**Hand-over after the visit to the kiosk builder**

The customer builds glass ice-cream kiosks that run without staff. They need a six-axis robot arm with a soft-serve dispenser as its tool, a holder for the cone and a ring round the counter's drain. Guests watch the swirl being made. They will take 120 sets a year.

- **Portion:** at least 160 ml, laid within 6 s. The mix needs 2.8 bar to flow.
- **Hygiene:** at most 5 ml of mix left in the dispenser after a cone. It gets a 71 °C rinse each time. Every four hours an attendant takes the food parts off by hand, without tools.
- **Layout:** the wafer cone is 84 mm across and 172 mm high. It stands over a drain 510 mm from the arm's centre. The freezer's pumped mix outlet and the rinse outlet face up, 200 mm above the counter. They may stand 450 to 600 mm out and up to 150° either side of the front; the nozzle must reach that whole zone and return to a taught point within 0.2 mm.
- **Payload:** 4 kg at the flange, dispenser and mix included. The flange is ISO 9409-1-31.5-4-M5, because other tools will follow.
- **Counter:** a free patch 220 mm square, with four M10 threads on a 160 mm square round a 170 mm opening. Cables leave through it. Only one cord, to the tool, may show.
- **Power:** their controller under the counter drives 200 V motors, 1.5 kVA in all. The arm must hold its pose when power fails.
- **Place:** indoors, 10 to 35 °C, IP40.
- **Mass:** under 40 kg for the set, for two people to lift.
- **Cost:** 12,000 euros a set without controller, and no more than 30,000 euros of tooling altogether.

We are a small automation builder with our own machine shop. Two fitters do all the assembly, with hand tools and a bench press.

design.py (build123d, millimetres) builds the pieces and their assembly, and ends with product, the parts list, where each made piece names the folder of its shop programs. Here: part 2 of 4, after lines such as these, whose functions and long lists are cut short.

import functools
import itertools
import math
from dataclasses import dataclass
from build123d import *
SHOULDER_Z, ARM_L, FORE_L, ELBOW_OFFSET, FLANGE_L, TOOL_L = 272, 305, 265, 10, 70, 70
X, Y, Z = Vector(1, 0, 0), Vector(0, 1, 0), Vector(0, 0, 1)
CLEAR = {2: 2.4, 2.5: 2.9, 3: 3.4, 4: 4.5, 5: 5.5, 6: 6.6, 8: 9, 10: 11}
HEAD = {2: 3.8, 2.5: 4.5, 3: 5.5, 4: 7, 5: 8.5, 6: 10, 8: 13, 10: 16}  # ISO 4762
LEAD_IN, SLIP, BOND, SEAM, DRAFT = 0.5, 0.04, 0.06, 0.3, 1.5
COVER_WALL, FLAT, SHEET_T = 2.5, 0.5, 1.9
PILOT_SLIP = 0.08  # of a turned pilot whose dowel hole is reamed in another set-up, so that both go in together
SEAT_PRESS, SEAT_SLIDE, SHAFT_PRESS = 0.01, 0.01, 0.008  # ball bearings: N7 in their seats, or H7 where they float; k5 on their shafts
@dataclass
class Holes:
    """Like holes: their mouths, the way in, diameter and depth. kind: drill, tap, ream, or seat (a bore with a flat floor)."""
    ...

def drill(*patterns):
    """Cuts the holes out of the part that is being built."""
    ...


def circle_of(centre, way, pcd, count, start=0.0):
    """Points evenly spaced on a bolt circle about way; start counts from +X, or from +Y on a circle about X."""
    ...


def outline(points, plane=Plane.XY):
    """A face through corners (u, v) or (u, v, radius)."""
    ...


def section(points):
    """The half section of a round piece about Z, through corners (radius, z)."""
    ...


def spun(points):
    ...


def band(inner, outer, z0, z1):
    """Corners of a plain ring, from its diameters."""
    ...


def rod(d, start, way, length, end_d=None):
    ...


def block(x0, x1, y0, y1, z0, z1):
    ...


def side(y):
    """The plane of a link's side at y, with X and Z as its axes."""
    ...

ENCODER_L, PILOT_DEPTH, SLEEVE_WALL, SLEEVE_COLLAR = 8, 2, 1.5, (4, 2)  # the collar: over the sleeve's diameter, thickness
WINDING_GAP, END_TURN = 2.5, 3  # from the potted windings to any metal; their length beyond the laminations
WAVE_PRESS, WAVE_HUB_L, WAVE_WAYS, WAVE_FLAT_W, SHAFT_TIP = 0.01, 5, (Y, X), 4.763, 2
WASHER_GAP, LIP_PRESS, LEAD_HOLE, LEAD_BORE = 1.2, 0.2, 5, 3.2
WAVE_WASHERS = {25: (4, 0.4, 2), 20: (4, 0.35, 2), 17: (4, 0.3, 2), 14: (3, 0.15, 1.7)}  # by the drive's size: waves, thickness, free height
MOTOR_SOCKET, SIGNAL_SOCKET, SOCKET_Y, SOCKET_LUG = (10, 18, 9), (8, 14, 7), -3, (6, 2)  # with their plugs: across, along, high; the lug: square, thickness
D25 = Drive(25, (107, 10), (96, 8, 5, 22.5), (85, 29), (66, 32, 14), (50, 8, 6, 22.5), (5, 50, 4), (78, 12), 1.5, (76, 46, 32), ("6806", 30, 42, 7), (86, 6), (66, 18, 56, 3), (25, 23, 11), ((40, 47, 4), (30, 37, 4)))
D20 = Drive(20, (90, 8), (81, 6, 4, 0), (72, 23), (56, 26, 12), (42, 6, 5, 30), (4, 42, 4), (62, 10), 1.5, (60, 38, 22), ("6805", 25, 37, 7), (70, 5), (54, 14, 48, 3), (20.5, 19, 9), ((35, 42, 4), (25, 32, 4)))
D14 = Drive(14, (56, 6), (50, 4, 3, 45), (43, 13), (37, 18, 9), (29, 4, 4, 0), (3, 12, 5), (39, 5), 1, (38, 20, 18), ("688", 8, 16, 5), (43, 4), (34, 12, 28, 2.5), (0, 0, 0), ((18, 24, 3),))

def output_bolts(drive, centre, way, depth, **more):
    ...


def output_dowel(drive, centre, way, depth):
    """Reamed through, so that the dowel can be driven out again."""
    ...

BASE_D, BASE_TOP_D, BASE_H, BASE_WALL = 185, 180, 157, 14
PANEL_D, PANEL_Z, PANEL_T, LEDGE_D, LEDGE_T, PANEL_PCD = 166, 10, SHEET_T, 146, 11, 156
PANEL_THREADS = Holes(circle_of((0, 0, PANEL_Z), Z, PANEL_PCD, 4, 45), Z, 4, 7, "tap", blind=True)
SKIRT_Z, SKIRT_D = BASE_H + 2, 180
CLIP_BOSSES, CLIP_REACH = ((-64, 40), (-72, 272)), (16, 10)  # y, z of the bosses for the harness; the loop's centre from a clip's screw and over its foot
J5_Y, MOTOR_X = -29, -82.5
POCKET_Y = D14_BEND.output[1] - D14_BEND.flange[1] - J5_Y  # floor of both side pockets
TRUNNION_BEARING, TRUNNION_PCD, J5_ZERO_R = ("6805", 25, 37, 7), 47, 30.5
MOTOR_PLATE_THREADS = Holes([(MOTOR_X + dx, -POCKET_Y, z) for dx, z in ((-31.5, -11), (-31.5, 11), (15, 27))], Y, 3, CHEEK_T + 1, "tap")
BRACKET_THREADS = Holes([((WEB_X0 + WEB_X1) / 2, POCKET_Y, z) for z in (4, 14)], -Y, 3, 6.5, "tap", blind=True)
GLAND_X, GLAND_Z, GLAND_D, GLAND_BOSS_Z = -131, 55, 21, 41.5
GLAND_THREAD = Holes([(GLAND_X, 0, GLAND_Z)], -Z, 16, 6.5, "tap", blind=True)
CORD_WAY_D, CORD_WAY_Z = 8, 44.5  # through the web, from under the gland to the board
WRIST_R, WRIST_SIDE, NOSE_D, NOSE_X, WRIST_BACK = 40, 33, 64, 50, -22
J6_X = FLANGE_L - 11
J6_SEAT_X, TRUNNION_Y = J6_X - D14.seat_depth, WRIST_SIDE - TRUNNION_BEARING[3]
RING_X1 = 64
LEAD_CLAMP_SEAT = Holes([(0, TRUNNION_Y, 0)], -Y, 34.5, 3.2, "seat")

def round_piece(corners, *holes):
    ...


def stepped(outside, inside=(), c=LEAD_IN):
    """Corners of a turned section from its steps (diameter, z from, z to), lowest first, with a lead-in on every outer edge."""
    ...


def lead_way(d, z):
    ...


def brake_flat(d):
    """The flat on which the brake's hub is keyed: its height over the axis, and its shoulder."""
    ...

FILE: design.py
def sleeve_section(d):
    """Borne at both ends, in the reducer's output and in the end plate, so that it stays clear of the rotor."""
    (_, outside, nose), rear, face = d.hollow, d.plate_back - 1, d.output[1]
    collar = face + SLEEVE_COLLAR[1]
    return stepped([(outside, rear, face), (outside + SLEEVE_COLLAR[0], face, collar), (outside, collar, face + nose)], [(outside - 2 * SLEEVE_WALL, rear, face + nose)])


def make_cable_sleeve(d):
    return round_piece(sleeve_section(d))


# The trunnion slides into the wrist's bearing and finds its place there before its screws are tightened
TRUNNION_PIN, TRUNNION_BORE, TRUNNION_FLANGE = (TRUNNION_BEARING[1] - 0.02, TRUNNION_Y, WRIST_SIDE + 0.1), 21, (54, POCKET_Y, POCKET_Y + 3)  # diameter, from, to
TRUNNION_HOLES = Holes(circle_of((0, 0, TRUNNION_FLANGE[2]), Z, TRUNNION_PCD, 3, 60), -Z, CLEAR[3], TRUNNION_FLANGE[2] - POCKET_Y)
TRUNNION_TIES = Holes([(-11, s * 17, TRUNNION_FLANGE[2]) for s in (1, -1)], -Z, 3, TRUNNION_HOLES.depth, "tap")  # for the mounts that the leads of J6 are tied to


def trunnion_section(stock=0.0):
    return stepped([(TRUNNION_PIN[0] + stock, *TRUNNION_PIN[1:]), (28, TRUNNION_PIN[2], POCKET_Y), TRUNNION_FLANGE], [(TRUNNION_BORE, TRUNNION_Y, TRUNNION_FLANGE[2])])


def make_trunnion():
    return round_piece(trunnion_section(), TRUNNION_HOLES, TRUNNION_TIES)


RING_X0 = J6_X - D14.output[1] + D14.flange[1]
WRIST_RING = stepped([(D14.flange[0], RING_X0, NOSE_X + SEAM), (NOSE_D, NOSE_X + SEAM, RING_X1 - 8), (NOSE_D - 4, RING_X1 - 8, RING_X1)], [(D14.front[0] + 0.3, RING_X0, RING_X1 - 8), (41, RING_X1 - 8, RING_X1)], 0.7)
RING_HOLES = Holes(D14.bolt_circle(RING_X1), -Z, CLEAR[3], RING_X1 - RING_X0, sunk=(6, 3))
RING_ZERO = Holes([(25.5, 0, RING_X1)], -Z, 3, 5, "ream", blind=True)  # at the zero of J6 a gauge joins it to the flange's pin hole


def make_wrist_ring():
    return round_piece(WRIST_RING, RING_HOLES, RING_ZERO)


# ISO 9409-1-31.5-4-M5: spigot 40 h8, recess 20 H7, four M5 and a 5 H7 pin hole on the 31.5 circle
ISO_D, ISO_RECESS, ISO_PCD, FLANGE_T = 40, 20, 31.5, FLANGE_L - J6_X
TOOL_FLANGE = stepped([(ISO_D, -FLANGE_T - PILOT_DEPTH, 0)], [(D14.output[0] + SLIP, -FLANGE_T - PILOT_DEPTH, -FLANGE_T), (0, -FLANGE_T, -6), (ISO_RECESS, -6, 0)], 0.3)
ISO_THREADS = Holes(circle_of((0, 0, 0), Z, ISO_PCD, 4, 45), -Z, 5, FLANGE_T, "tap")
ISO_PIN = Holes(circle_of((0, 0, 0), Z, ISO_PCD, 1), -Z, 5, 7, "ream", blind=True)
FLANGE_BOLTS = output_bolts(D14, (0, 0, 0), -Z, FLANGE_T, sunk=(7.6, 4.5))
FLANGE_DOWEL = output_dowel(D14, (0, 0, -6), -Z, FLANGE_T - 6)


def make_tool_flange():
    return round_piece(TOOL_FLANGE, ISO_THREADS, ISO_PIN, FLANGE_BOLTS, FLANGE_DOWEL)


# ---------------------------------------------------------------- dispenser: Z up, from the flange's axis
BARREL_D, BARREL_TOP, BARREL_END, NECK_D, NECK_END, COLLAR_D, COLLAR_Z, NOZZLE_END, CAP_TOP = 72, 84, -31, 54, -49, 58, (-57, -40), -98, 145
# The soft-serve touches only acetal and silicone, which insulate it from the steel, until it reaches the star. The head is not cooled, so nothing stays in it:
# after each cone the nozzle docks on the kiosk's rinse port, takes a stroke of water at 71 degrees C and expels it over the drain ring, then a stroke of cold.
# Every four hours it is washed: the cord's plug is pulled, the thumb screw undone and the cap turned out of its bayonet; liner, spout and piston then
# come off by hand, and nozzle and valve with the collar.
BARREL_WALL, WELD_Z, NECK_BORE, NECK_THREAD, BULKHEAD_Z, BULKHEAD_TOP = 3, -16, 40, (50, 1.5), 64, 96
BORE_D, BORE_FLOOR, STROKE, PISTON_Z = 62, -15, 60, 43  # 181 ml a stroke
# The O-rings of piston and spout stay tight while the thin liner, in the hot rinse, grows away from both
SEAL, SEAL_FLOOR_D, SEAL_GROOVE_W, SEAL_LEAD_IN = (56, 3.5), 56.4, 4.7, 0.9  # the ring: bore, cord
FUNNEL, OUTLET_D, VALVE_T, STAR_T = (41, 17.6, 48.5), 8, 6, 6  # the funnel: top, bottom, depth
SCREW_D, SCREW_LEAD, NUT, NUT_FLANGE, NUT_PCD = 8, 2, (14, 16), (29, 4, 17), 23  # ball screw; its nut: diameter, length; the nut's flange: diameter, thickness, flats
SCREW_STOP = (8.9, 1, 0.6)  # keeps the nut on its screw while the spout is off: diameter, thickness, room under the nut at the stroke's end
COUPLING_D, COUPLING_L, STUB_FLANGE_T, STUB_D, STUB_PIN, STUB_FLAT, CROSS_Z, KEY_R = 44, 24, 6, 22, (16, 15), 1.8, 17, 17
NOZZLE_FLANGE_D, CAP_WALL, CORD_D, CORD_BEND = 46, 3, 8.5, 30
CORD_Z, CORD_TILT, CORD_TURN = 125, 7, 30  # the cord meets the cap square to its wall, and to one side, so that its slack lies in a bow beside the wrist
BARREL_BORE, BARREL_FLOOR, VALVE_Z = BARREL_D - 2 * BARREL_WALL, BARREL_END + BARREL_WALL, NOZZLE_END + STAR_T

COUPLING = stepped([(ISO_RECESS - PILOT_SLIP, -5, 0), (COUPLING_D, 0, COUPLING_L)], [(0, -5, COUPLING_L - STUB_PIN[1] - 1), (STUB_PIN[0], COUPLING_L - STUB_PIN[1] - 1, COUPLING_L)], 0.6)
COUPLING_HOLES = Holes([p + Z * COUPLING_L for p in ISO_THREADS.at], -Z, CLEAR[5], COUPLING_L, sunk=(9.2, COUPLING_L - 12))
COUPLING_PIN = Holes(ISO_PIN.at, Z, 4.97, 6, "ream", blind=True)
COUPLING_CROSS = Holes([(0, COUPLING_D / 2, CROSS_Z)], -Y, CLEAR[5], COUPLING_D / 2 - 6, sunk=(9.2, 6))
COUPLING_KEY = Holes([(0, -KEY_R, COUPLING_L)], -Z, 3.97, 6, "ream", blind=True)  # its dowel keeps the dispenser upright
STUB = stepped([(STUB_PIN[0] - SLIP, COUPLING_L - STUB_PIN[1], COUPLING_L), (COUPLING_D, COUPLING_L, COUPLING_L + STUB_FLANGE_T), (STUB_D, COUPLING_L + STUB_FLANGE_T, TOOL_L - BARREL_D / 2 + STUB_FLAT)], c=0.3)
STUB_THREAD = Holes([(0, STUB_PIN[0] / 2, CROSS_Z)], -Y, 5, STUB_PIN[0], "tap")
STUB_KEY = Holes(COUPLING_KEY.at, Z, 4.03, STUB_FLANGE_T, "ream")
STUB_SEAT = Holes([(-BARREL_D / 2, 0, 0)], X, STUB_D + 0.1, STUB_FLAT, "seat")


def make_coupling():
    return round_piece(COUPLING, COUPLING_HOLES, COUPLING_PIN, COUPLING_CROSS, COUPLING_KEY)


def make_stub():
    return round_piece(STUB, STUB_THREAD, STUB_KEY)


# The bayonet's three lugs stand unevenly, so that the drive goes in one way only; the thumb screw locks it. Angles in degrees
LUG_D, LUG_Z, LUG_ANGLES, LUG_HALF, NOTCH_HALF, BAYONET_TURN, BAYONET_CUTTER, LOCK_Z = 69.2, (74.2, 78), (0, 110, 235), 18, 13, 45, 9.525, 69
BULKHEAD_D, SLOT_FLOOR = BARREL_BORE - 0.2, LUG_Z[0] - 0.6
BAYONET_GROOVE = (BARREL_BORE - 1, LUG_D + 0.2, LUG_Z[0] - 0.2, LUG_Z[1])
NOTCHES = (LUG_D + 0.4 - BAYONET_CUTTER) / 2, [(a + BAYONET_TURN - NOTCH_HALF, a + BAYONET_TURN + NOTCH_HALF) for a in LUG_ANGLES]
LUG_GAPS = (BULKHEAD_D - 0.4 + BAYONET_CUTTER) / 2, [(a + LUG_HALF, b - LUG_HALF) for a, b in zip(LUG_ANGLES, (*LUG_ANGLES[1:], 360))]
LOCK_HOLE = Holes([(-BARREL_D / 2, 0, LOCK_Z)], X, 4.1, BARREL_WALL + 0.5)
BARREL_DIMPLE = Holes([(BARREL_D / 2, 0, BARREL_TOP - 3)], -X, 1.5, 0.4, blind=True)
BARREL = [(BARREL_BORE / 2, WELD_Z), (BARREL_D / 2, WELD_Z), (BARREL_D / 2, BARREL_TOP - 0.4), (BARREL_D / 2 - 0.4, BARREL_TOP), (BARREL_BORE / 2 + LEAD_IN, BARREL_TOP), (BARREL_BORE / 2, BARREL_TOP - LEAD_IN)]
BARREL_BOTTOM = [(NECK_BORE / 2, NECK_END), (NECK_THREAD[0] / 2 - 1, NECK_END), (NECK_THREAD[0] / 2, NECK_END + 1), (NECK_THREAD[0] / 2, COLLAR_Z[1] + 2), (NECK_D / 2, COLLAR_Z[1] + 2), (NECK_D / 2, BARREL_END),
                 (BARREL_D / 2, BARREL_END, 8), (BARREL_D / 2, WELD_Z), (BARREL_BORE / 2, WELD_Z), (BARREL_BORE / 2, BARREL_FLOOR, 8 - BARREL_WALL), (NECK_BORE / 2 + LEAD_IN, BARREL_FLOOR), (NECK_BORE / 2, BARREL_FLOOR - LEAD_IN)]
NECK_RELIEF = (NECK_THREAD[0] - 2.4, NECK_THREAD[0] + 1, COLLAR_Z[1] - 1, COLLAR_Z[1] + 2)


def arc_slots(radius, spans):
    """Round-ended slots along a circle about Z, each from one angle to another."""
    with BuildSketch(Plane.XY.offset(SLOT_FLOOR)) as slots:
        for start, end in spans:
            SlotArc(Edge.make_circle(radius, start_angle=start, end_angle=end), BAYONET_CUTTER)
    return slots.sketch


def make_barrel():
    with BuildPart() as barrel:
        revolve(section(BARREL), Axis.Z)
        revolve(section(band(*BAYONET_GROOVE)), Axis.Z, mode=Mode.SUBTRACT)
        extrude(arc_slots(*NOTCHES), BARREL_TOP, dir=Z, mode=Mode.SUBTRACT)
        drill(STUB_SEAT, LOCK_HOLE, BARREL_DIMPLE)
    return barrel.part


def make_barrel_bottom():
    with BuildPart() as bottom:
        revolve(section(BARREL_BOTTOM), Axis.Z)
        revolve(section(band(*NECK_RELIEF)), Axis.Z, mode=Mode.SUBTRACT)
    return bottom.part


LIP_Z, SHOULDER_D, SHOULDER_END = COLLAR_Z[0] + 3, 31, -59
COLLAR = stepped([(COLLAR_D, *COLLAR_Z)], [(SHOULDER_D + 0.5, COLLAR_Z[0], LIP_Z), (NECK_THREAD[0], LIP_Z, COLLAR_Z[1])], 0.8)
COLLAR_RELIEF = (NECK_THREAD[0] - 2, NECK_THREAD[0] + 0.4, LIP_Z, LIP_Z + 3)
FLUTES = Holes(circle_of((0, 0, COLLAR_Z[1]), Z, COLLAR_D + 7.938 - 1.6, 8, 10), -Z, 7.938, COLLAR_Z[1] - COLLAR_Z[0])


def make_collar():
    with BuildPart() as collar:
        revolve(section(COLLAR), Axis.Z)
        revolve(section(band(*COLLAR_RELIEF)), Axis.Z, mode=Mode.SUBTRACT)
        drill(FLUTES)
    return collar.part


STAR_R, STAR_CORE, STAR_POINTS, TIP_NOTCH = 6, 3.6, 6, (2.381, 3.5)  # the notches between the tip's teeth: width, depth
NOZZLE_BORE = (28, 18, -70)  # its taper: top, bottom, z of the bottom
NOZZLE = [(0, NOZZLE_END), (7.5, NOZZLE_END), (11, NOZZLE_END + 7), (13.5, SHOULDER_END), (SHOULDER_D / 2, SHOULDER_END), (SHOULDER_D / 2, LIP_Z), (NOZZLE_FLANGE_D / 2, LIP_Z), (NOZZLE_FLANGE_D / 2, NECK_END),
          (NOZZLE_BORE[0] / 2, NECK_END), (NOZZLE_BORE[1] / 2, NOZZLE_BORE[2]), (NOZZLE_BORE[1] / 2, VALVE_Z), (0, VALVE_Z)]
STAR = [(p.X, p.Y) for pair in zip(circle_of((0, 0, 0), Z, 2 * STAR_R, STAR_POINTS), circle_of((0, 0, 0), Z, 2 * STAR_CORE, STAR_POINTS, 180 / STAR_POINTS)) for p in pair]


def make_nozzle():
    with BuildPart() as nozzle:
        revolve(section(NOZZLE), Axis.Z)
        extrude(outline(STAR, Plane.XY.offset(NOZZLE_END)), STAR_T, dir=Z, mode=Mode.SUBTRACT)
        with BuildSketch(Plane.XY.offset(NOZZLE_END)):
            with PolarLocations(0, STAR_POINTS // 2):
                Rectangle(SHOULDER_D, TIP_NOTCH[0])
        extrude(amount=TIP_NOTCH[1], mode=Mode.SUBTRACT)
    return nozzle.part


LINER_D, LINER_Z, PLUG_FIT_D, FUNNEL_END = BARREL_BORE - 0.5, (-23, BULKHEAD_Z - 0.5), BORE_D - 0.3, BORE_FLOOR - FUNNEL[2]  # the liner has room to grow in the hot rinse
LINER = [(BORE_D / 2 + SEAL_LEAD_IN, LINER_Z[0]), (LINER_D / 2, LINER_Z[0]), (LINER_D / 2, LINER_Z[1]), (BORE_D / 2 + SEAL_LEAD_IN, LINER_Z[1]), (BORE_D / 2, LINER_Z[1] - 2), (BORE_D / 2, LINER_Z[0] + 2)]
SPOUT = [(OUTLET_D / 2, VALVE_Z + VALVE_T), (NOZZLE_BORE[1] / 2 - 0.2, VALVE_Z + VALVE_T), (NOZZLE_BORE[1] / 2 - 0.2, NOZZLE_BORE[2]), (NOZZLE_BORE[0] / 2 - 0.2, NECK_END), (NECK_BORE / 2 - 0.2, BARREL_FLOOR - 3),
         (NECK_BORE / 2 - 0.2, BARREL_FLOOR), (LINER_D / 2 - 5, BARREL_FLOOR), (LINER_D / 2, LINER_Z[0] - 1), (LINER_D / 2, LINER_Z[0]), (PLUG_FIT_D / 2, LINER_Z[0]), (PLUG_FIT_D / 2, BORE_FLOOR),
         (FUNNEL[0] / 2, BORE_FLOOR), (FUNNEL[1] / 2, FUNNEL_END), (OUTLET_D / 2, FUNNEL_END)]
SPOUT_GROOVE = (SEAL_FLOOR_D, BORE_D, BORE_FLOOR - 1.5 - SEAL_GROOVE_W, BORE_FLOOR - 1.5)


def make_liner():
    return round_piece(LINER)


def make_spout():
    with BuildPart() as spout:
        revolve(section(SPOUT), Axis.Z)
        revolve(section(band(*SPOUT_GROOVE)), Axis.Z, mode=Mode.SUBTRACT)
    return spout.part


# The piston's nose empties the funnel. It is screwed by hand onto the closed plunger, whose dished disc covers it and catches what falls from the screw
PISTON_T, PISTON_THREAD, PLUNGER_D, PLUNGER_TIP, TRAY = 11, (16, 1.5), 60, (12, -46.5), (40, 2.5)  # the tip: diameter, z; the dish: diameter, depth
PLUNGER_TOP, PLUNGER_BORE = BULKHEAD_Z - BORE_FLOOR - STROKE, (SCREW_STOP[0] + 0.5, PLUNGER_TIP[1] + 1)
NUT_Z = PLUNGER_TOP - TRAY[1]
NOSE_GAP = 0.2
PISTON = [(0, NOSE_GAP - FUNNEL[2]), (FUNNEL[1] / 2 - NOSE_GAP, NOSE_GAP - FUNNEL[2]), (FUNNEL[0] / 2 - NOSE_GAP, 0), (PLUG_FIT_D / 2 - 0.6, 0), (PLUG_FIT_D / 2, 0.6), (PLUG_FIT_D / 2, PISTON_T), (0, PISTON_T)]
PISTON_GROOVE = (SEAL_FLOOR_D, BORE_D, 2.5, 2.5 + SEAL_GROOVE_W)  # squeezes its O-ring by a fifth; it runs in food grease
PISTON_HOLLOW = Holes([(0, 0, PISTON_T)], -Z, PLUNGER_TIP[0] + 0.4, PISTON_T - PLUNGER_TIP[1] + 0.3, "seat")
PISTON_SOCKET = Holes([(0, 0, PISTON_T)], -Z, PISTON_THREAD[0], PISTON_T + 3, "tap", blind=True)
PLUNGER = stepped([(PLUNGER_TIP[0], PLUNGER_TIP[1], 0), (PISTON_THREAD[0], 0, PISTON_T), (PLUNGER_D, PISTON_T, PLUNGER_TOP)], [(0, PLUNGER_TIP[1], PLUNGER_BORE[1]), (*PLUNGER_BORE, NUT_Z), (TRAY[0], NUT_Z, PLUNGER_TOP)], 0.3)
PLUNGER_RELIEF = (PISTON_THREAD[0] - 2.4, PISTON_THREAD[0] + 1, PISTON_T - 3, PISTON_T)
GUIDE, GUIDE_R, GUIDE_BUSH = (5, 80), 25.5, (7, 10)  # diameter and length of the rods that keep the plunger from turning, and of their bushes
GUIDE_SEATS = Holes([(0, s * GUIDE_R, PLUNGER_TOP) for s in (-1, 1)], -Z, GUIDE[0] - 0.03, PLUNGER_TOP - PISTON_T, "ream")
NUT_HOLES = Holes([p for a in (-25, 25) for p in circle_of((0, 0, PISTON_T), Z, NUT_PCD, 2, a)], Z, CLEAR[3], NUT_Z - PISTON_T, mouth=1.75)
NUT_THREADS = Holes([p + Z * NUT_HOLES.depth for p in NUT_HOLES.at], Z, 3, NUT_FLANGE[1])


def make_piston():
    with BuildPart() as piston:
        revolve(section(PISTON), Axis.Z)
        revolve(section(band(*PISTON_GROOVE)), Axis.Z, mode=Mode.SUBTRACT)
        drill(PISTON_HOLLOW, PISTON_SOCKET)
    return piston.part


def make_plunger():
    with BuildPart() as plunger:
        revolve(section(PLUNGER), Axis.Z)
        revolve(section(band(*PLUNGER_RELIEF)), Axis.Z, mode=Mode.SUBTRACT)
        drill(GUIDE_SEATS, NUT_HOLES)
    return plunger.part


THRUST_BEARING, THRUST_Z, RETAINER_D, RETAINER_T = ("3000", 10, 26, 12), 79, 40, 1.52
GEARHEAD, FLAT_MOTOR, GEARMOTOR_PCD, SPIGOT_D, THRUST_TOP = (45, 24), (43, 18), 34, 63, THRUST_Z + THRUST_BEARING[3]  # gear head and motor: diameter, length
BULKHEAD = stepped([(BULKHEAD_D, BULKHEAD_Z, LUG_Z[0]), (LUG_D, *LUG_Z), (BULKHEAD_D, LUG_Z[1], BARREL_TOP), (SPIGOT_D, BARREL_TOP, BULKHEAD_TOP)],
                   [(RETAINER_D + 0.5, BULKHEAD_Z, THRUST_Z), (THRUST_BEARING[2] - SEAT_PRESS, THRUST_Z, THRUST_TOP), (22, THRUST_TOP, BULKHEAD_TOP)], 0.4)
GUIDE_HOLES = Holes([(x, y, BULKHEAD_Z) for x, y, _ in GUIDE_SEATS.at], Z, GUIDE[0] + 0.5, BULKHEAD_TOP - BULKHEAD_Z)
BUSH_SEATS = Holes(GUIDE_HOLES.at, Z, GUIDE_BUSH[0] - 0.03, GUIDE_BUSH[1], "ream", blind=True)
VENT = Holes([(GUIDE_R, 0, BULKHEAD_Z)], Z, 3, BULKHEAD_TOP - BULKHEAD_Z)  # the room behind the piston breathes through it, and through the cap's vent
GEARMOTOR_HOLES = Holes(circle_of((0, 0, THRUST_Z), Z, GEARMOTOR_PCD, 4, 45), Z, CLEAR[3], BULKHEAD_TOP - THRUST_Z)
RETAINER_HOLES = Holes([p - Z * RETAINER_T for p in GEARMOTOR_HOLES.at], Z, CLEAR[3], RETAINER_T)
LOCK_THREAD = Holes([(-BULKHEAD_D / 2, 0, LOCK_Z)], X, 4, 8, "tap", blind=True)
CAP_SCREW_WAYS = [circle_of((0, 0, 0), Z, 2, 1, a)[0] for a in (160, 200)]
CAP_SCREW_Z, CAP_SCREW_R = BARREL_TOP + 5.5, BARREL_D / 2 - 0.6
BULKHEAD_THREADS = [Holes([w * (SPIGOT_D / 2) + Z * CAP_SCREW_Z], -w, 3, 6, "tap", blind=True) for w in CAP_SCREW_WAYS]
DISPENSER_CAP_HOLES = [Holes([w * CAP_SCREW_R + Z * CAP_SCREW_Z], -w, CLEAR[3], 5, mouth=1.75) for w in CAP_SCREW_WAYS]
PLUG_WAY, CAP_BORE_R = (-X).rotate(Axis.Y, CORD_TILT).rotate(Axis.Z, -CORD_TURN), GUIDE_R + GUIDE[0] / 2 + 0.4
CORD_HOLE = Holes(circle_of((0, 0, CORD_Z), Z, 66.6, 1, 180 - CORD_TURN), -PLUG_WAY, 12, 6.5, "tap", sunk=(16, 1.2))  # for the cord's socket
CAP_VENT = Holes([p for pcd, count in ((0, 1), (4, 6)) for p in circle_of((-CAP_SCREW_R, 0, BULKHEAD_TOP + 3), X, pcd, count)], X, 0.8, 5)  # seven fine holes, which keep out a wire of 1 mm
DISPENSER_CAP = [(SPIGOT_D / 2 + 0.1, BARREL_TOP), (BARREL_D / 2 - 0.4, BARREL_TOP), (BARREL_D / 2 - 1.2, BARREL_TOP + 28, 300), (BARREL_D / 2 - 5.2, CAP_TOP, 9), (0, CAP_TOP),
                 (0, CAP_TOP - CAP_WALL - 1), (26, CAP_TOP - CAP_WALL - 1), (CAP_BORE_R, CAP_TOP - 7), (CAP_BORE_R, BULKHEAD_TOP + 16), (SPIGOT_D / 2 + 0.1, BULKHEAD_TOP + 8)]


def make_bulkhead():
    with BuildPart() as bulkhead:
        revolve(section(BULKHEAD), Axis.Z)
        extrude(arc_slots(*LUG_GAPS), BARREL_TOP, dir=Z, mode=Mode.SUBTRACT)
        drill(GUIDE_HOLES, BUSH_SEATS, VENT, GEARMOTOR_HOLES, LOCK_THREAD, *BULKHEAD_THREADS)
    return bulkhead.part


def nut_flange(play=0.0):
    with BuildSketch() as flange:
        Circle(NUT_FLANGE[0] / 2 + play)
        Rectangle(2 * NUT_FLANGE[0], NUT_FLANGE[2] + 2 * play, mode=Mode.INTERSECT)
    return flange.sketch


def make_bearing_retainer():
    """Passes over the nut's flange."""
    with BuildPart() as retainer:
        with BuildSketch(Plane.XY.offset(THRUST_Z - RETAINER_T)):
            Circle(RETAINER_D / 2)
            Circle(THRUST_BEARING[2] / 2 - 2, mode=Mode.SUBTRACT)
            add(nut_flange(SEAM), mode=Mode.SUBTRACT)
        extrude(amount=RETAINER_T)
        drill(RETAINER_HOLES)
    return retainer.part


def make_dispenser_cap():
    return round_piece(DISPENSER_CAP, CORD_HOLE, CAP_VENT, *DISPENSER_CAP_HOLES)


# ---------------------------------------------------------------- cone holder and drain ring
POST_X, POST_D, POST_WALL, POST_TOP, POST_FOOT_D, POST_FOOT_T, POST_FOOT_PCD = -202, 66, 5, 145, 110, 10, 90
HEAD_H, HEAD_FLAT, ROD_Z, ROD_D, ROD_X = 49, 42, 173, 19, (-190, -72)
CLAMP_X, CLAMP_D, CLAMP_NECK_D, CLAMP_BOSS_D, CLAMP_PIN = (-98, -83, -77, -57), 39, 30, 37, (12, 20)
CLIP_D, CLIP_BORE, CLIP_H, TANG_W, SLOT_W, SLOT_Z, SLOT_X, CLIP_SCREW_X = 59, (50, 34), 34, 22, 4, (-6, 6), 10, -46  # the bore tapers as the cone does
DRAIN_D, DRAIN_BORE, DRAIN_T, DRAIN_H, DRAIN_PCD = 130, 58, 9, 15, 114
CONE_TIP, CONE_TOP = 90, 262

POST_BORE = POST_D - 2 * POST_WALL
POST_SPIGOT = POST_BORE - 0.4

POST_FOOT = stepped([(POST_FOOT_D, 0, POST_FOOT_T), (POST_SPIGOT, POST_FOOT_T, POST_FOOT_T + 6)], c=0.8)
TIE_HOLE = Holes([(0, 0, 0)], Z, CLEAR[8], POST_FOOT_T + 6, sunk=(15, 9))
POST_FOOT_HOLES = Holes(circle_of((0, 0, POST_FOOT_T), Z, POST_FOOT_PCD, 3, 90), -Z, CLEAR[5], POST_FOOT_T, mouth=2.95)
POST = band(POST_BORE, POST_D, POST_FOOT_T, POST_TOP)
HEAD_SPIGOT, HEAD_EDGE_R = 6, 2
HEAD_THREAD = Holes([(0, 0, POST_TOP - HEAD_SPIGOT)], Z, 8, 14, "tap", blind=True)
HEAD_BORE = Holes([(HEAD_FLAT, 0, ROD_Z)], -X, ROD_D, HEAD_FLAT + POST_X - ROD_X[0], "seat", mouth=LEAD_IN)
HEAD_LOCK = Holes([(HEAD_FLAT - 14, 0, POST_TOP + HEAD_H)], -Z, 5, POST_TOP + HEAD_H - ROD_Z - 6, "tap")
ROD = stepped([(ROD_D - SLIP, *ROD_X)])
CLAMP = stepped([(CLAMP_D, *CLAMP_X[:2]), (CLAMP_BOSS_D, *CLAMP_X[1::2]), (CLAMP_PIN[0] - SLIP, CLAMP_X[3], CLAMP_X[3] + CLAMP_PIN[1])], [(ROD_D, CLAMP_X[0], ROD_X[1]), (0, ROD_X[1], CLAMP_X[3] + CLAMP_PIN[1])], 0.8)
CLAMP_GROOVE = (CLAMP_NECK_D, CLAMP_D + 1, *CLAMP_X[1:3])
CLAMP_LOCK = Holes([(0, CLAMP_D / 2, sum(CLAMP_X[:2]) / 2)], -Y, 6, CLAMP_D / 2 - 6, "tap")
CLIP_SOCKET = Holes([(CLAMP_X[3], 0, 0)], X, CLAMP_PIN[0], CLAMP_PIN[1] + 1, "seat", mouth=LEAD_IN)
CLIP_LOCK = Holes([(CLIP_SCREW_X, -TANG_W / 2, 0)], Y, 5, TANG_W / 2 - 3, "tap")
DRAIN = [(DRAIN_BORE / 2, LEAD_IN), (DRAIN_BORE / 2 + LEAD_IN, 0), (DRAIN_D / 2 - LEAD_IN, 0), (DRAIN_D / 2, LEAD_IN), (DRAIN_D / 2, DRAIN_T - 1), (DRAIN_D / 2 - 1, DRAIN_T), (45, DRAIN_T, 6), (36, DRAIN_H, 4), (DRAIN_BORE / 2 + 1, DRAIN_H), (DRAIN_BORE / 2, DRAIN_H - 1)]
DRAIN_HOLES = Holes(circle_of((0, 0, DRAIN_T), Z, DRAIN_PCD, 4, 45), -Z, CLEAR[4], DRAIN_T, mouth=2.35)


def make_post_foot():
    return round_piece(POST_FOOT, POST_FOOT_HOLES, TIE_HOLE)


def make_post():
    return round_piece(POST)


def head_outline():
    with BuildSketch() as plan:
        with BuildLine():
            r = POST_D / 2
            ThreePointArc((0, r), (-r, 0), (0, -r))
            FilletPolyline((0, -r), (HEAD_FLAT, -r), (HEAD_FLAT, r), (0, r), radius=3)
        make_face()
    return plan.face()


def make_post_head():
    with BuildPart() as head:
        extrude(head_outline().moved(Pos(0, 0, POST_TOP)), HEAD_H, dir=Z)
        fillet(head.edges().group_by(Axis.Z)[-1], HEAD_EDGE_R)
        add(rod(POST_SPIGOT, (0, 0, POST_TOP), -Z, HEAD_SPIGOT))
        drill(HEAD_THREAD, HEAD_BORE, HEAD_LOCK)
    return head.part


def make_rod():
    return round_piece(ROD)


def make_clamp_collar():
    with BuildPart() as clamp:
        revolve(section(CLAMP), Axis.Z)
        revolve(section(band(*CLAMP_GROOVE)), Axis.Z, mode=Mode.SUBTRACT)
        drill(CLAMP_LOCK)
    return clamp.part


def clip_outline():
    with BuildSketch() as plan:
        Circle(CLIP_D / 2)
        Rectangle(-CLAMP_X[3], TANG_W, align=(Align.MAX, Align.CENTER))
        fillet([v for v in plan.vertices() if CLAMP_X[3] + 1 < v.X < -1 and abs(v.Y) > 1], 9)
    return plan.face()


def make_cone_clip():
    with BuildPart() as clip:
        extrude(clip_outline(), CLIP_H / 2, both=True)
        add(rod(CLIP_BORE[0], (0, 0, CLIP_H / 2), -Z, CLIP_H, CLIP_BORE[1]), mode=Mode.SUBTRACT)
        drill(CLIP_SOCKET, CLIP_LOCK)
        with BuildSketch(side(0)):
            with Locations(*[(SLOT_X + CLIP_D / 2, z) for z in SLOT_Z]):
                SlotCenterToCenter(CLIP_D, SLOT_W)
        extrude(amount=CLIP_D, both=True, mode=Mode.SUBTRACT)
    return clip.part


def make_drain_ring():
    return round_piece(DRAIN, DRAIN_HOLES)


# ---------------------------------------------------------------- sheet pieces and the tool board
PLATE_T, BRACKET_T, BOARD_T = 3.04, 1.52, 1.6
CONNECTOR_D, CONNECTOR_FLANGE, CONNECTOR_SQUARE, CONNECTOR_H = 30.2, 33.3, 26.97, 27  # MIL-DTL-38999 series III, shell 17, with its backshell
CONNECTOR_R, CONNECTOR_ANGLES = 52, (225, 135)  # power and signals, clear of the turning sleeve
CONNECTORS = [Rot(0, 0, a) * Pos(CONNECTOR_R, 0, PANEL_Z) for a in CONNECTOR_ANGLES]
BATTERY_X, HATCH_SIZE, HATCH_WINDOW, EARTH_AT = 48, (28, 84), (20, 60), (0, -57)
PANEL_SCREWS = Holes([p - Z * PANEL_T for p in PANEL_THREADS.at], Z, CLEAR[4], PANEL_T)
CONNECTOR_CORNERS = circle_of((0, 0, 0), Z, CONNECTOR_SQUARE * math.sqrt(2), 4, 45)
CONNECTOR_SCREWS = Holes([(place * Pos(p - Z * PANEL_T)).position for place in CONNECTORS for p in CONNECTOR_CORNERS], Z, CLEAR[3], PANEL_T)
HATCH_Z = PANEL_Z - 2 * PANEL_T
BATTERY_SCREWS = Holes([(BATTERY_X, y, HATCH_Z) for y in (-16, 16)], Z, CLEAR[3], PANEL_T)
HATCH_SCREWS = Holes([(BATTERY_X, y, HATCH_Z) for y in (-37, 37)], Z, CLEAR[3], PANEL_T)
HATCH_NUTS = Holes([(x, y, PANEL_Z) for x, y, _ in HATCH_SCREWS.at], -Z, 4.2, PANEL_T)


def make_connector_panel():
    low = PANEL_Z - PANEL_T
    with BuildPart() as panel:
        with BuildSketch(Plane.XY.offset(low)):
            Circle(PANEL_D / 2)
            with Locations(*[(place.position.X, place.position.Y) for place in CONNECTORS]):
                Circle(CONNECTOR_D / 2 + 0.15, mode=Mode.SUBTRACT)
            with Locations((BATTERY_X, 0)):
                RectangleRounded(*HATCH_WINDOW, 1, mode=Mode.SUBTRACT)
        extrude(amount=PANEL_T)
        drill(PANEL_SCREWS, CONNECTOR_SCREWS, HATCH_NUTS, Holes([(*EARTH_AT, low)], Z, 4, PANEL_T))
    return panel.part


def make_battery_hatch():
    """Carries the cell, and comes out downward through the counter's opening."""
    with BuildPart() as hatch:
        with BuildSketch(Plane((BATTERY_X, 0, HATCH_Z))):
            RectangleRounded(*HATCH_SIZE, 5)
        extrude(amount=PANEL_T)
        drill(BATTERY_SCREWS, HATCH_SCREWS)
    return hatch.part


SERVO_SQUARE, SERVO_L, SERVO_PILOT, SERVO_PCD, SERVO_SHAFT = 40, 90, 30, 46, 8
SERVO_SCREWS = Holes(circle_of((0, 0, PLATE_T), Z, SERVO_PCD, 2, 135), -Z, CLEAR[4], PLATE_T)
MOTOR_PLATE = [(-40, -17, 3), (-20, -23, 3), (23, -23, 3), (23, 32.5, 3), (5, 32.5, 3), (-20, 23, 3), (-40, 17, 3)]
BELT_SLACK, BELT_TAKE_UP = 3, 1  # the motor slides forward to let the belt over the flanges, and back to tension it


def make_motor_plate():
    with BuildPart() as plate:
        extrude(outline(MOTOR_PLATE), PLATE_T, dir=Z)
        with BuildSketch():
            Circle(SERVO_PILOT / 2 + 0.1)
            with Locations(*[(x - MOTOR_X + (BELT_TAKE_UP - BELT_SLACK) / 2, z) for x, _, z in MOTOR_PLATE_THREADS.at]):
                SlotCenterToCenter(BELT_SLACK + BELT_TAKE_UP, CLEAR[3])
        extrude(amount=PLATE_T, mode=Mode.SUBTRACT)
        drill(SERVO_SCREWS)
    return plate.part


END_CLIP, CLIP_STANDOFF = (CLIP_REACH[0], -21), (7.1, 8, 4)  # on J1 and J2: where the harness clip's standoff is clinched in; its diameter, length and thread
ELBOW_LEG = Vector(39, 0, ELBOW_OFFSET)  # the harness crosses the back of J3 this way, and is tied to a mount on its end plate
END_TIE = Vector(-ELBOW_LEG.Z, ELBOW_LEG.X).normalized() * 20 + Z * D20.plate_back


def socket_screw(d):
    return Vector(d.socket_r - (MOTOR_SOCKET[0] + SOCKET_LUG[0]) / 2, SOCKET_Y, d.plate_back)


def end_plate_thread(d):
    return Holes([socket_screw(d), *([END_TIE] if d is D20 else [])], Z, 3, SHEET_T, "tap")


def end_plate_face(d):
    """Carries the sleeve's rear end and the motor's socket; notched for the motor's leads and the encoder's socket."""
    with BuildSketch(Plane.XY.offset(d.plate_back)) as face:
        Circle(d.brake[0] / 2 + 2)
        Circle((d.hollow[1] + 0.4) / 2, mode=Mode.SUBTRACT)
        with Locations(*[(p.X, p.Y) for p in d.brake_circle(0)]):
            Circle(CLEAR[d.brake[3]] / 2, mode=Mode.SUBTRACT)
        with Locations((d.socket_r + 3.5, 1)):
            RectangleRounded(16, 7, 1, mode=Mode.SUBTRACT)
        with Locations((-d.socket_r - 3.5, SOCKET_Y)):
            RectangleRounded(SIGNAL_SOCKET[0] + 8, SIGNAL_SOCKET[1] + 1, 0.5, mode=Mode.SUBTRACT)
        if d is D25:
            with Locations(END_CLIP):
                Circle(CLIP_STANDOFF[0] / 2, mode=Mode.SUBTRACT)
    return face.sketch.face()


def make_end_plate(d):
    with BuildPart() as plate:
        extrude(end_plate_face(d), SHEET_T, dir=Z)
        drill(end_plate_thread(d))
    return plate.part


POWER_D = {"J1": 4.2, "J2": 4.2, "J3": 3.7, "J4": 3.2, "J5": 3.2, "J6": 3.2}  # four cores of 0.6, 0.38 and 0.24 mm2
SIGNAL_D, EARTH_D, BEND = 3, 2.2, 3.05  # the least radius of a bend, in diameters
EARTH_CORE_D = 1.4  # 0.6 mm2, the most that a size 20 contact of the power connector takes
LEAD_CLAMP_T, LEAD_CLAMP_D, LEAD_GRIP = 2.5, LEAD_CLAMP_SEAT.d + 0.5, 0.2
WRIST_LEADS = [(-6.4, 0, POWER_D["J6"]), (-2.2, 8, SIGNAL_D), (-2.4, -5.5, EARTH_D)]  # x, z and diameter of the power, signal and earth lead


def make_lead_clamp():
    """A rubber disc, squeezed into the wrist under its bearing, whose tight holes hold the leads of J6."""
    with BuildPart() as clamp:
        with BuildSketch():
            Circle(LEAD_CLAMP_D / 2)
            for x, z, d in WRIST_LEADS:
                with Locations((x, -z)):
                    Circle((d - LEAD_GRIP) / 2, mode=Mode.SUBTRACT)
        extrude(amount=LEAD_CLAMP_T)
    return clamp.part


SHELF_Z, STANDOFF_L, BOARD_SIZE, BOARD_AT = 21, 5, (44, 50), (-97, 7)
BOARD_IN, BOARD_OUT = (-8, -20), (6.5, -20.8)  # plugs for the harness and for the dispenser's cord, both at the edge that faces the window
BOARD_HOLES = [(sx * (BOARD_SIZE[0] / 2 - 4), sy * (BOARD_SIZE[1] / 2 - 4)) for sx in (-1, 1) for sy in (-1, 1)]
STANDOFFS = Holes([(BOARD_AT[0] + x, BOARD_AT[1] + y, SHELF_Z) for x, y in BOARD_HOLES], Z, 4.2, BRACKET_T)
BEND_X, BEND_Y, BEND_Z = (-120, -106), POCKET_Y - BRACKET_T, SHELF_Z - BRACKET_T  # the bend's inner radius is one thickness
SHELF = [(BEND_X[0], BEND_Y), (BEND_X[0], -19, 2), (-74, -19, 2), (-74, 33, 2), (BEND_X[1], 33, 2), (BEND_X[1], BEND_Y)]
BRACKET_LEG = [(BEND_X[1], BEND_Z), (BEND_X[1], 6, 2), (BEND_X[0], 6, 2), (BEND_X[0], -1, 2), (-132, -1, 2), (-132, 17.5, 1), (BEND_X[0], 17.5, 1), (BEND_X[0], BEND_Z)]
BRACKET_SCREWS = Holes([Vector(p) + Y * BRACKET_T for p in BRACKET_THREADS.at], -Y, CLEAR[3], BRACKET_T)


def make_board_bracket():
    with BuildPart() as bracket:
        extrude(outline(SHELF, Plane.XY.offset(SHELF_Z)), BRACKET_T, dir=Z)
        revolve(Face(Wire.make_polygon([(x, BEND_Y, SHELF_Z + dz) for x, dz in zip((*BEND_X, *BEND_X[::-1]), (0, 0, BRACKET_T, BRACKET_T))])), Axis((0, BEND_Y, BEND_Z), -X), 90)
        extrude(outline(BRACKET_LEG, side(POCKET_Y)), BRACKET_T, dir=Y)
        drill(STANDOFFS, BRACKET_SCREWS)
    return bracket.part


def make_tool_board():
    with BuildPart() as board:
        with BuildSketch():
            Rectangle(*BOARD_SIZE)
            with Locations(*BOARD_HOLES):
                Circle(1.6, mode=Mode.SUBTRACT)
        extrude(amount=BOARD_T)
    return board.part


# ---------------------------------------------------------------- bought units
def output_threads(d):
    return Holes(output_bolts(d, (0, 0, d.output[1]), -Z, 1).at, -Z, d.output_bolts[2], d.output[2] - 0.5)


def make_reducer_case(d):
    """Circular spline, outer ring of the crossed-roller bearing, and the wall for the input bearing and its seal."""
    back, race, r, (bore, seal, width) = -d.pilot[1], d.front[1] - d.output[2] / 3, d.output[0] / 2 + 0.05, d.seals[0]
    hub, wall = bore / 2 + 0.05, back + width
    return round_piece([(seal / 2, back), (d.pilot[0] / 2 - 0.4, back), (d.pilot[0] / 2, back + 0.4), (d.pilot[0] / 2, 0), (d.flange[0] / 2, 0), (d.flange[0] / 2, d.flange[1]), (d.front[0] / 2, d.flange[1]),
                        (d.front[0] / 2, d.front[1] - 0.5), (d.front[0] / 2 - 0.5, d.front[1]), (r, d.front[1]), (r, race + 1), (r + 1, race), (r, race - 1), (r, 0.5), (r - 3, 0.5), (r - 3, wall + 2),
                        (hub, wall + 2), (hub + 0.8, wall + 1.2), (hub, wall + 0.4), (hub, wall), (seal / 2, wall)], Holes(d.bolt_circle(0), Z, CLEAR[d.bolts[2]], d.flange[1]))


def nose_seal_z(d):
    """The front of the seal round the bore, which lies in the flexspline's floor."""
    return d.output[1] - d.output[2] + d.seals[1][2]


def make_reducer_output(d):
    """Flexspline and the bearing's inner ring."""
    r, top, race, floor = d.output[0] / 2, d.output[1], d.front[1] - d.output[2] / 3, d.output[1] - d.output[2]
    bore = [(0, top), (0, floor)]
    if d.hollow[1]:
        way, (nose, seal, _), z = (d.hollow[1] + 0.15) / 2, d.seals[1], nose_seal_z(d)
        bore = [(way, top), (way, z + 1), (nose / 2 + 0.5, z + 1), (nose / 2 + 0.5, z), (seal / 2, z), (seal / 2, floor)]
    return round_piece([(r - 1, 1), (r, 1), (r, race - 1), (r + 1, race), (r, race + 1), (r, top - 0.4), (r - 0.4, top), *bore, (r - 1, floor)],
                       output_threads(d), Holes(circle_of((0, 0, top), Z, d.dowel[1], 1), -Z, d.dowel[0], 6))


def wave_threads(d):
    hub = d.seals[0][0] / 2
    return [Holes([way * hub + Z * d.wave_screw_z], -way, 3, hub - d.wave_seat / 2 + FLAT) for way in WAVE_WAYS]


def make_wave_generator(d):
    """Its hub runs in the input bearing and seal; a hollow one has a nose for the second seal, so that its bore stays dry."""
    r, top, back, hub = d.output[0] / 2 - 1.05, d.output[1] * 0.4, -d.pilot[1], d.seals[0][0] / 2
    race = back + d.seals[0][2] + 1.2
    cam = [(hub, race - 0.8), (hub + 0.8, race), (hub, race + 0.8), (hub, 1.2), (r, 1.2), (r, top)]
    if not d.bearing:
        with BuildPart() as wave:
            revolve(section([(0, back), (hub, back), *cam, (0, top)]), Axis.Z)
            add(flat_shaft(SERVO_SHAFT, back, -(PULLEY_Y + PULLEY_L - POCKET_Y - d.flange[1])))
        return wave.part
    seat, way, end, nose = d.wave_seat / 2, d.hollow[0] / 2, back - WAVE_HUB_L, [(0, top)]
    if way:
        nose = [(d.seals[1][0] / 2, top), (d.seals[1][0] / 2, nose_seal_z(d) + 0.5), (way, nose_seal_z(d) + 0.5)]
    return round_piece([(seat, end + 0.3), (seat + 0.3, end), (hub, end), *cam, *nose, (way, SHAFT_TIP), (seat, SHAFT_TIP)], *wave_threads(d))


def make_lip_seal(bore, outside, width):
    """Open toward +Z, where the grease is; the lip is drawn into its shaft."""
    r, rim = bore / 2, outside / 2
    return round_piece([(r + 0.6, 0), (rim, 0), (rim, width), (rim - 0.9, width), (rim - 0.9, 1), (r + 1.4, 1), (r + 0.9, width - 0.5), (r - LIP_PRESS, width - 1.2)])


def make_wave_washer(d):
    """Its waves are drawn into the bearing's outer ring that they press on."""
    waves, thick, _ = WAVE_WASHERS[d.size]
    rise, count = WASHER_GAP + 0.2 - thick, 8 * waves
    rims = [Edge.make_spline([p + Z * rise * math.sin(waves * math.pi * k / count) ** 2 for k, p in enumerate(circle_of((0, 0, 0), Z, d.bearing[2] - inset, count))], periodic=True) for inset in (0.2, 3.6)]
    with BuildPart() as washer:
        add(Solid.extrude(Face.make_surface_from_curves(*rims), Z * thick))
    return washer.part


def make_lead_bush(d):
    """Lines the hole for the motor's lead, from its flange inside the housing."""
    r, bore = LEAD_HOLE / 2 + 0.05, LEAD_BORE / 2
    return round_piece([(bore + 0.4, -d.back_wall), (r - 0.2, -d.back_wall), (r, 0.5 - d.back_wall), (r, 0), (r + 0.7, 0), (r + 0.7, 1), (bore, 1), (bore, 1 - d.back_wall)])


def flat_shaft(d, z0, z1):
    """A shaft with a flat on +Y."""
    low, high = sorted((z0, z1))
    return rod(d, (0, 0, low), Z, high - low) - block(-d, d, d / 2 - FLAT, d, low, high)


def make_stator(d):
    r0, r1, z0, z1 = d.stator[1] / 2, d.stator[0] / 2, d.stator_back, d.stator_front
    inner, outer, low, high = r0 + 1.5, r1 - 1 - WINDING_GAP, z0 + END_TURN, z1 - END_TURN
    return round_piece([(inner, z0), (outer, z0), (outer, low), (r1, low), (r1, high), (outer, high), (outer, z1, 1.4), (inner, z1, 1.4), (inner, high), (r0, high), (r0, low), (inner, low)])


def make_rotor_magnet(d):
    return round_piece(band(d.bearing[1] + 3 + BOND, d.stator[1] - 1, d.stator_back + END_TURN, d.magnet_front))


def brake_holes(d, z, length):
    return Holes(d.brake_circle(z), Z, CLEAR[d.brake[3]], length)


def brake_disc(d):
    return d.bearing[1] / 2 + 1.8, d.brake[2] / 2 - 3.5, d.housing_back - 4  # radius of the hub, of the disc, z of the disc


def lead_slot(d, z0, z1):
    """The motor's lead passes brake and encoder in a slot of their rims."""
    return block(lead_way(d, 0).X - 2, d.brake[0], -2, 2, z0, z1)


def make_brake(d):
    hub, disc, z = brake_disc(d)
    with BuildPart() as brake:
        revolve(section([(hub + 0.4, d.brake_back), (d.brake[0] / 2, d.brake_back), (d.brake[0] / 2, d.housing_back), (hub + 0.4, d.housing_back), (hub + 0.4, z + 1.1), (disc + 0.3, z + 1.1), (disc + 0.3, z - 1.1), (hub + 0.4, z - 1.1)]), Axis.Z)
        add(lead_slot(d, d.brake_back, d.housing_back), mode=Mode.SUBTRACT)
        drill(brake_holes(d, d.brake_back, d.brake[1]))
    return brake.part


def make_brake_disc(d):
    """Slides on over the shaft's flat, and is trapped between the bearing and the encoder's ring."""
    (hub, disc, z), bore = brake_disc(d), (d.bearing[1] - 1 + SLIP) / 2
    (y, end), back = brake_flat(d), d.brake_back - 0.5
    with BuildPart() as rotor:
        revolve(section([(bore, back), (hub, back), (hub, z - 1), (disc, z - 1), (disc, z + 1), (hub, z + 1), (hub, d.bearing_back - 0.6), (hub - 0.6, d.bearing_back), (bore, d.bearing_back)]), Axis.Z)
        add(rod(2 * hub, (0, 0, back), Z, end - 0.5 - back) & block(-hub, hub, y + SLIP / 2, hub, back, end))
    return rotor.part


J6_SIGNAL_LEAD = Vector(16.8, WRIST_LEADS[1][1], D14.back + 3)  # the size 14 encoder has a lead in place of a socket


def make_encoder(d):
    with BuildPart() as encoder:
        revolve(section(band(d.hollow[1] + 2, d.brake[0], d.back + 1, d.back + 3)), Axis.Z)
        add([rod(HEAD[d.brake[3]], p, Z, ENCODER_L) for p in d.brake_circle(d.back)])
        add(lead_slot(d, d.back, d.brake_back), mode=Mode.SUBTRACT)
        if d is D14:
            x, y, z = J6_SIGNAL_LEAD
            add(block(x - 4, x + 1.7, y - 2, y + 2, d.back + 1, z))
        else:
            (x, y, _), (across, long, high) = d.signal_mouth, SIGNAL_SOCKET
            add(block(x - across / 2, x + across / 2, y, y + long, d.plate_back - high, d.back + 1))
        drill(brake_holes(d, d.back, ENCODER_L))
    return encoder.part


def ring_thread(d):
    return Holes([(0, (d.bearing[1] + 9) / 2, d.brake_back - 2.5)], -Y, 2.5, 5.5)


def make_encoder_ring(d):
    return round_piece(band(d.bearing[1] - 1 + SLIP, d.bearing[1] + 9, d.back + 3.5, d.brake_back - 0.5), ring_thread(d))


def make_socket(size):
    """A socket with its plug, from the hole in its lug."""
    (across, long, high), (lug, thick) = size, SOCKET_LUG
    with BuildPart() as socket:
        add([block(lug / 2, lug / 2 + across, -long / 2, long / 2, 0, high), block(-lug / 2, lug / 2, -lug / 2, lug / 2, 0, thick)])
        add(block(lug / 2, lug / 2 + across, -0.2, 0.2, high - 0.5, high), mode=Mode.SUBTRACT)
        drill(Holes([(0, 0, 0)], Z, CLEAR[3], thick))
    return socket.part


def make_bearing_ring(bearing, outer):
    _, bore, od, width = bearing
    r, rim, ridge = (bore + 0.32 * (od - bore)) / 2 + 0.02 * outer, (od if outer else bore) / 2, (od - bore) / 15
    return round_piece([(rim, 0), (r, 0), (r, width / 2 - ridge), (r + ridge, width / 2), (r, width / 2 + ridge), (r, width), (rim, width)])


def make_o_ring(bore, cord):
    with BuildPart() as ring:
        Torus((bore + cord) / 2, cord / 2)
    return ring.part


PULLEY_TEETH, BELT_PITCH, BELT_W, BELT_T, PULLEY_Y, PULLEY_L = 20, 3, 6, 1.2, 53, 8  # HTD 3M
PULLEY_R = PULLEY_TEETH * BELT_PITCH / math.pi / 2 - 0.38


def make_pulley():
    with BuildPart() as pulley:
        revolve(section([(SERVO_SHAFT / 2, 0), (11, 0), (11, 0.7), (PULLEY_R, 0.7), (PULLEY_R, PULLEY_L - 0.7), (11, PULLEY_L - 0.7), (11, PULLEY_L), (SERVO_SHAFT / 2, PULLEY_L)]), Axis.Z)
        with BuildSketch(Plane.XY.offset(0.7)):
            with PolarLocations(PULLEY_R - 0.3, PULLEY_TEETH):
                Circle(0.9)
        extrude(amount=PULLEY_L - 1.4, mode=Mode.SUBTRACT)
        drill(Holes([(0, PULLEY_R, PULLEY_L / 2)], -Y, 3, PULLEY_R - 3))
    return pulley.part


def make_belt():
    with BuildPart() as belt:
        with BuildSketch():
            SlotCenterToCenter(-MOTOR_X, 2 * (PULLEY_R + BELT_T))
            SlotCenterToCenter(-MOTOR_X, 2 * PULLEY_R, mode=Mode.SUBTRACT)
        extrude(amount=BELT_W / 2, both=True)
    return belt.part


SERVO_MOUTHS = [Vector(0, y, -SERVO_L - size[2] / 2) for y, size in ((-6, MOTOR_SOCKET), (6, SIGNAL_SOCKET))]  # on its tail, under the cable cover


def make_servo_case():
    with BuildPart() as case:
        with BuildSketch():
            RectangleRounded(SERVO_SQUARE, SERVO_SQUARE, 3)
        extrude(amount=-8)
        with BuildSketch(Plane.XY.offset(-8)):
            RectangleRounded(SERVO_SQUARE, SERVO_SQUARE, 9)
        extrude(amount=8 - SERVO_L)
        add(rod(SERVO_PILOT, (0, 0, 0), Z, 2.5))
        add([block(0, long, p.Y - across / 2, p.Y + across / 2, -SERVO_L - high, -SERVO_L) for p, (across, long, high) in zip(SERVO_MOUTHS, (MOTOR_SOCKET, SIGNAL_SOCKET))])
        drill(Holes([(0, 0, 2.5)], -Z, SERVO_SHAFT + 0.06, 62.5), Holes([p - Z * PLATE_T for p in SERVO_SCREWS.at], -Z, 4, 8))
    return case.part


def make_servo_shaft():
    with BuildPart() as shaft:
        add([rod(SERVO_SHAFT, (0, 0, -59.9), Z, 65), flat_shaft(SERVO_SHAFT, 5, PULLEY_Y + PULLEY_L - POCKET_Y)])
    return shaft.part


GEARMOTOR_SOCKET = (X * 24.5 + Z * (GEARHEAD[1] + 0.5)).rotate(Axis.Z, 195)  # the mouth of the socket on the motor's rim, which faces down


def make_gearmotor_case():
    """A spur gear head with a flat brushless motor on its back."""
    (head, joint), motor, top = GEARHEAD, FLAT_MOTOR[0] / 2, GEARHEAD[1] + FLAT_MOTOR[1]
    with BuildPart() as case:
        revolve(section([(3.03, -2), (10.95, -2), (10.95, 0), (head / 2, 0), (head / 2, joint), (motor, joint), (motor, top, 1.5), (0, top), (0, 14), (3.03, 14)]), Axis.Z)
        with BuildSketch(Plane(GEARMOTOR_SOCKET, x_dir=GEARMOTOR_SOCKET - Z * GEARMOTOR_SOCKET.Z)):
            with Locations((-1, 0)):
                Rectangle(7, 11)
        extrude(amount=9)
        drill(Holes(circle_of((0, 0, 0), Z, GEARMOTOR_PCD, 4, 45), Z, 3, 7))
    return case.part


def make_gearmotor_shaft():
    with BuildPart() as shaft:
        add([rod(6, (0, 0, -2.5), Z, 16.4), flat_shaft(6, -14, -2.5)])
    return shaft.part


# The cord's plug stands wholly outside the cap. It snaps over a bead and pulls straight off: by hand, or by the cord before this can strain its gland.
CORD_SOCKET, PLUG_D, PLUG_L, PLUG_NOSE, PLUG_BEAD = (4.5, 15.5, 3), 15, 31, (11, 8), 0.4  # the socket: length of its thread, diameter and thickness of its flange; its nose: diameter, length


def plug_nose(start):
    """The outline on which plug and socket meet, with the bead between two ramps."""
    r, length = PLUG_NOSE[0] / 2, PLUG_NOSE[1]
    return [(r, start), (r, start + 2), (r + PLUG_BEAD, start + 2.7), (r, start + 4.2), (r, start + length)]


def make_cord_socket():
    """Along Z, from the face of its flange."""
    (thread, flange, thick), r = CORD_SOCKET, CORD_HOLE.d / 2
    top = thick + PLUG_NOSE[1]
    with BuildPart() as socket:
        revolve(section([(0, -thread), (r, -thread), (r, 0), (flange / 2, 0), (flange / 2, thick), *plug_nose(thick), (4, top), (4, thick + 1), (0, thick + 1)]), Axis.Z)
        add([block(-flange, flange, *sorted((s * 7, s * flange)), 0, thick) for s in (-1, 1)], mode=Mode.SUBTRACT)  # flats for a spanner
        add(block(3.1, 4.5, -0.7, 0.7, thick, top))  # key
    return socket.part


def make_cord_plug():
    """Along Z, from its mouth; it has a ribbed grip, and ends in a moulded strain relief."""
    r, depth, cord = PLUG_D / 2, PLUG_NOSE[1], CORD_D / 2
    with BuildPart() as plug:
        revolve(section([*plug_nose(0)[::-1], (r, 0), (r, PLUG_L - 12), (cord + 1, PLUG_L), (cord, PLUG_L), (cord, PLUG_L - 8), (0, PLUG_L - 8), (0, 2), (3.9, 2), (3.9, depth)]), Axis.Z)
        add(block(3, 4, -0.8, 0.8, 2, depth), mode=Mode.SUBTRACT)  # keyway
        add([spun(band(PLUG_D - 1.2, PLUG_D + 1, z, z + 1.2)) for z in (10, 13, 16)], mode=Mode.SUBTRACT)
    return plug.part


def make_thumb_screw():
    return round_piece([(0, -10), (1.5, -10), (2, -9.5), (2, 0), (4, 0), (4, 6), (8, 6), (8, 9), (7.5, 9.5), (0, 9.5)])


def make_slit_valve():
    """Its lips open under the piston's pressure and cut the strand when the piston eases back. Drawn open"""
    r, over = NOZZLE_BORE[1] / 2 - 0.05, 0.5
    return round_piece([(STAR_R + 0.2, -over), (r, -over), (r, VALVE_T + over), (STAR_R + 0.2, VALVE_T + over), (STAR_R + 0.2, VALVE_T - 0.2), (4, VALVE_T - 2), (4, 1), (4.8, 1), (4.8, VALVE_T - 2.4), (STAR_R + 0.2, VALVE_T - 1.3)])


CIRCLIP = (9.6, 13.2, THRUST_TOP, THRUST_TOP + 1)  # DIN 471 10 x 1


def make_ball_screw():
    low, top = BORE_FLOOR + NUT_Z - SCREW_STOP[2], BULKHEAD_TOP - 3
    with BuildPart() as screw:
        add([rod(SCREW_D, (0, 0, low), Z, THRUST_Z - low), rod(SCREW_STOP[0], (0, 0, low), -Z, SCREW_STOP[1]), rod(13, (0, 0, THRUST_Z), -Z, 1.2), rod(THRUST_BEARING[1], (0, 0, THRUST_Z), Z, top - THRUST_Z)])
        revolve(section(band(*CIRCLIP[:3], CIRCLIP[3] + 0.1)), Axis.Z, mode=Mode.SUBTRACT)
        add(flat_shaft(6.03, BULKHEAD_TOP - 14.5, top), mode=Mode.SUBTRACT)
    return screw.part


def make_circlip():
    with BuildPart() as clip:
        revolve(section(band(*CIRCLIP)), Axis.Z)
        add(block(0, 10, -0.8, 0.8, *CIRCLIP[2:]), mode=Mode.SUBTRACT)
    return clip.part


def make_ball_nut():
    with BuildPart() as nut:
        extrude(nut_flange().moved(Pos(0, 0, NUT_Z)), NUT_FLANGE[1], dir=Z)
        add(rod(NUT[0], (0, 0, NUT_Z), Z, NUT[1]))
        drill(Holes([(0, 0, NUT_Z)], Z, SCREW_D + 0.1, NUT[1]), NUT_THREADS)
    return nut.part


def make_connector():
    """From the face of its flange, which lies on the panel."""
    mouth = -20
    with BuildPart() as connector:
        with BuildSketch():
            RectangleRounded(CONNECTOR_FLANGE, CONNECTOR_FLANGE, 3)
        extrude(amount=5)
        add([rod(CONNECTOR_D, (0, 0, mouth), Z, -mouth), rod(27, (0, 0, 0), Z, CONNECTOR_H)])
        drill(Holes([(0, 0, mouth)], Z, CONNECTOR_D - 5, 15), Holes(CONNECTOR_CORNERS, Z, 3, 5))
        add(block(-1.6, 1.6, CONNECTOR_D / 2 - 4, CONNECTOR_D / 2 - 2, mouth, mouth + 15))  # key
    return connector.part


def make_clinch_nut():
    return round_piece([(1.5, -0.9), (2.1, -0.9), (2.1, 0), (3.15, 0), (3.15, 1.5), (1.5, 1.5)])


CELL_D, CELL_BAY, CELL_L, CELL_Z = 14.3, 14.6, 50.3, PANEL_Z + 13  # IEC 60086 size AA


def make_battery_holder():
    with BuildPart() as holder:
        add(block(BATTERY_X - 9, BATTERY_X + 9, -29, 29, HATCH_Z + PANEL_T, CELL_Z + 3))
        add(rod(CELL_BAY, (BATTERY_X, -CELL_L / 2 - 0.2, CELL_Z + (CELL_BAY - CELL_D) / 2), Y, CELL_L + 0.4), mode=Mode.SUBTRACT)
        drill(Holes([Vector(p) + Z * PANEL_T for p in BATTERY_SCREWS.at], Z, 3, 7))
    return holder.part


def make_cord_gland():
    r, thread = CORD_D / 2, GLAND_THREAD.d / 2
    return round_piece([(r, -5.5), (thread, -5.5), (thread, 0), (GLAND_D / 2, 0), (GLAND_D / 2, 3.2), (GLAND_D / 2 - 1.5, 4.5), (r + 1.5, 4.5), (r, 6)])


def make_cord_bush():
    r = CORD_WAY_D / 2
    return round_piece([(r - 1, -4), (r - 0.4, -4), (r, -3.6), (r, 0), (r + 1.5, 0), (r + 1.5, 1), (r - 1, 1)])


def make_seam_seal():
    """Closes the gap between base and turret; the skirt squeezes it by a third."""
    return round_piece(band(BASE_TOP_D - 20, BASE_TOP_D - 2, BASE_H, BASE_H + 1.5 * (SKIRT_Z - BASE_H)))


HARNESS_D, HARNESS_CLIP_T = 17, 2
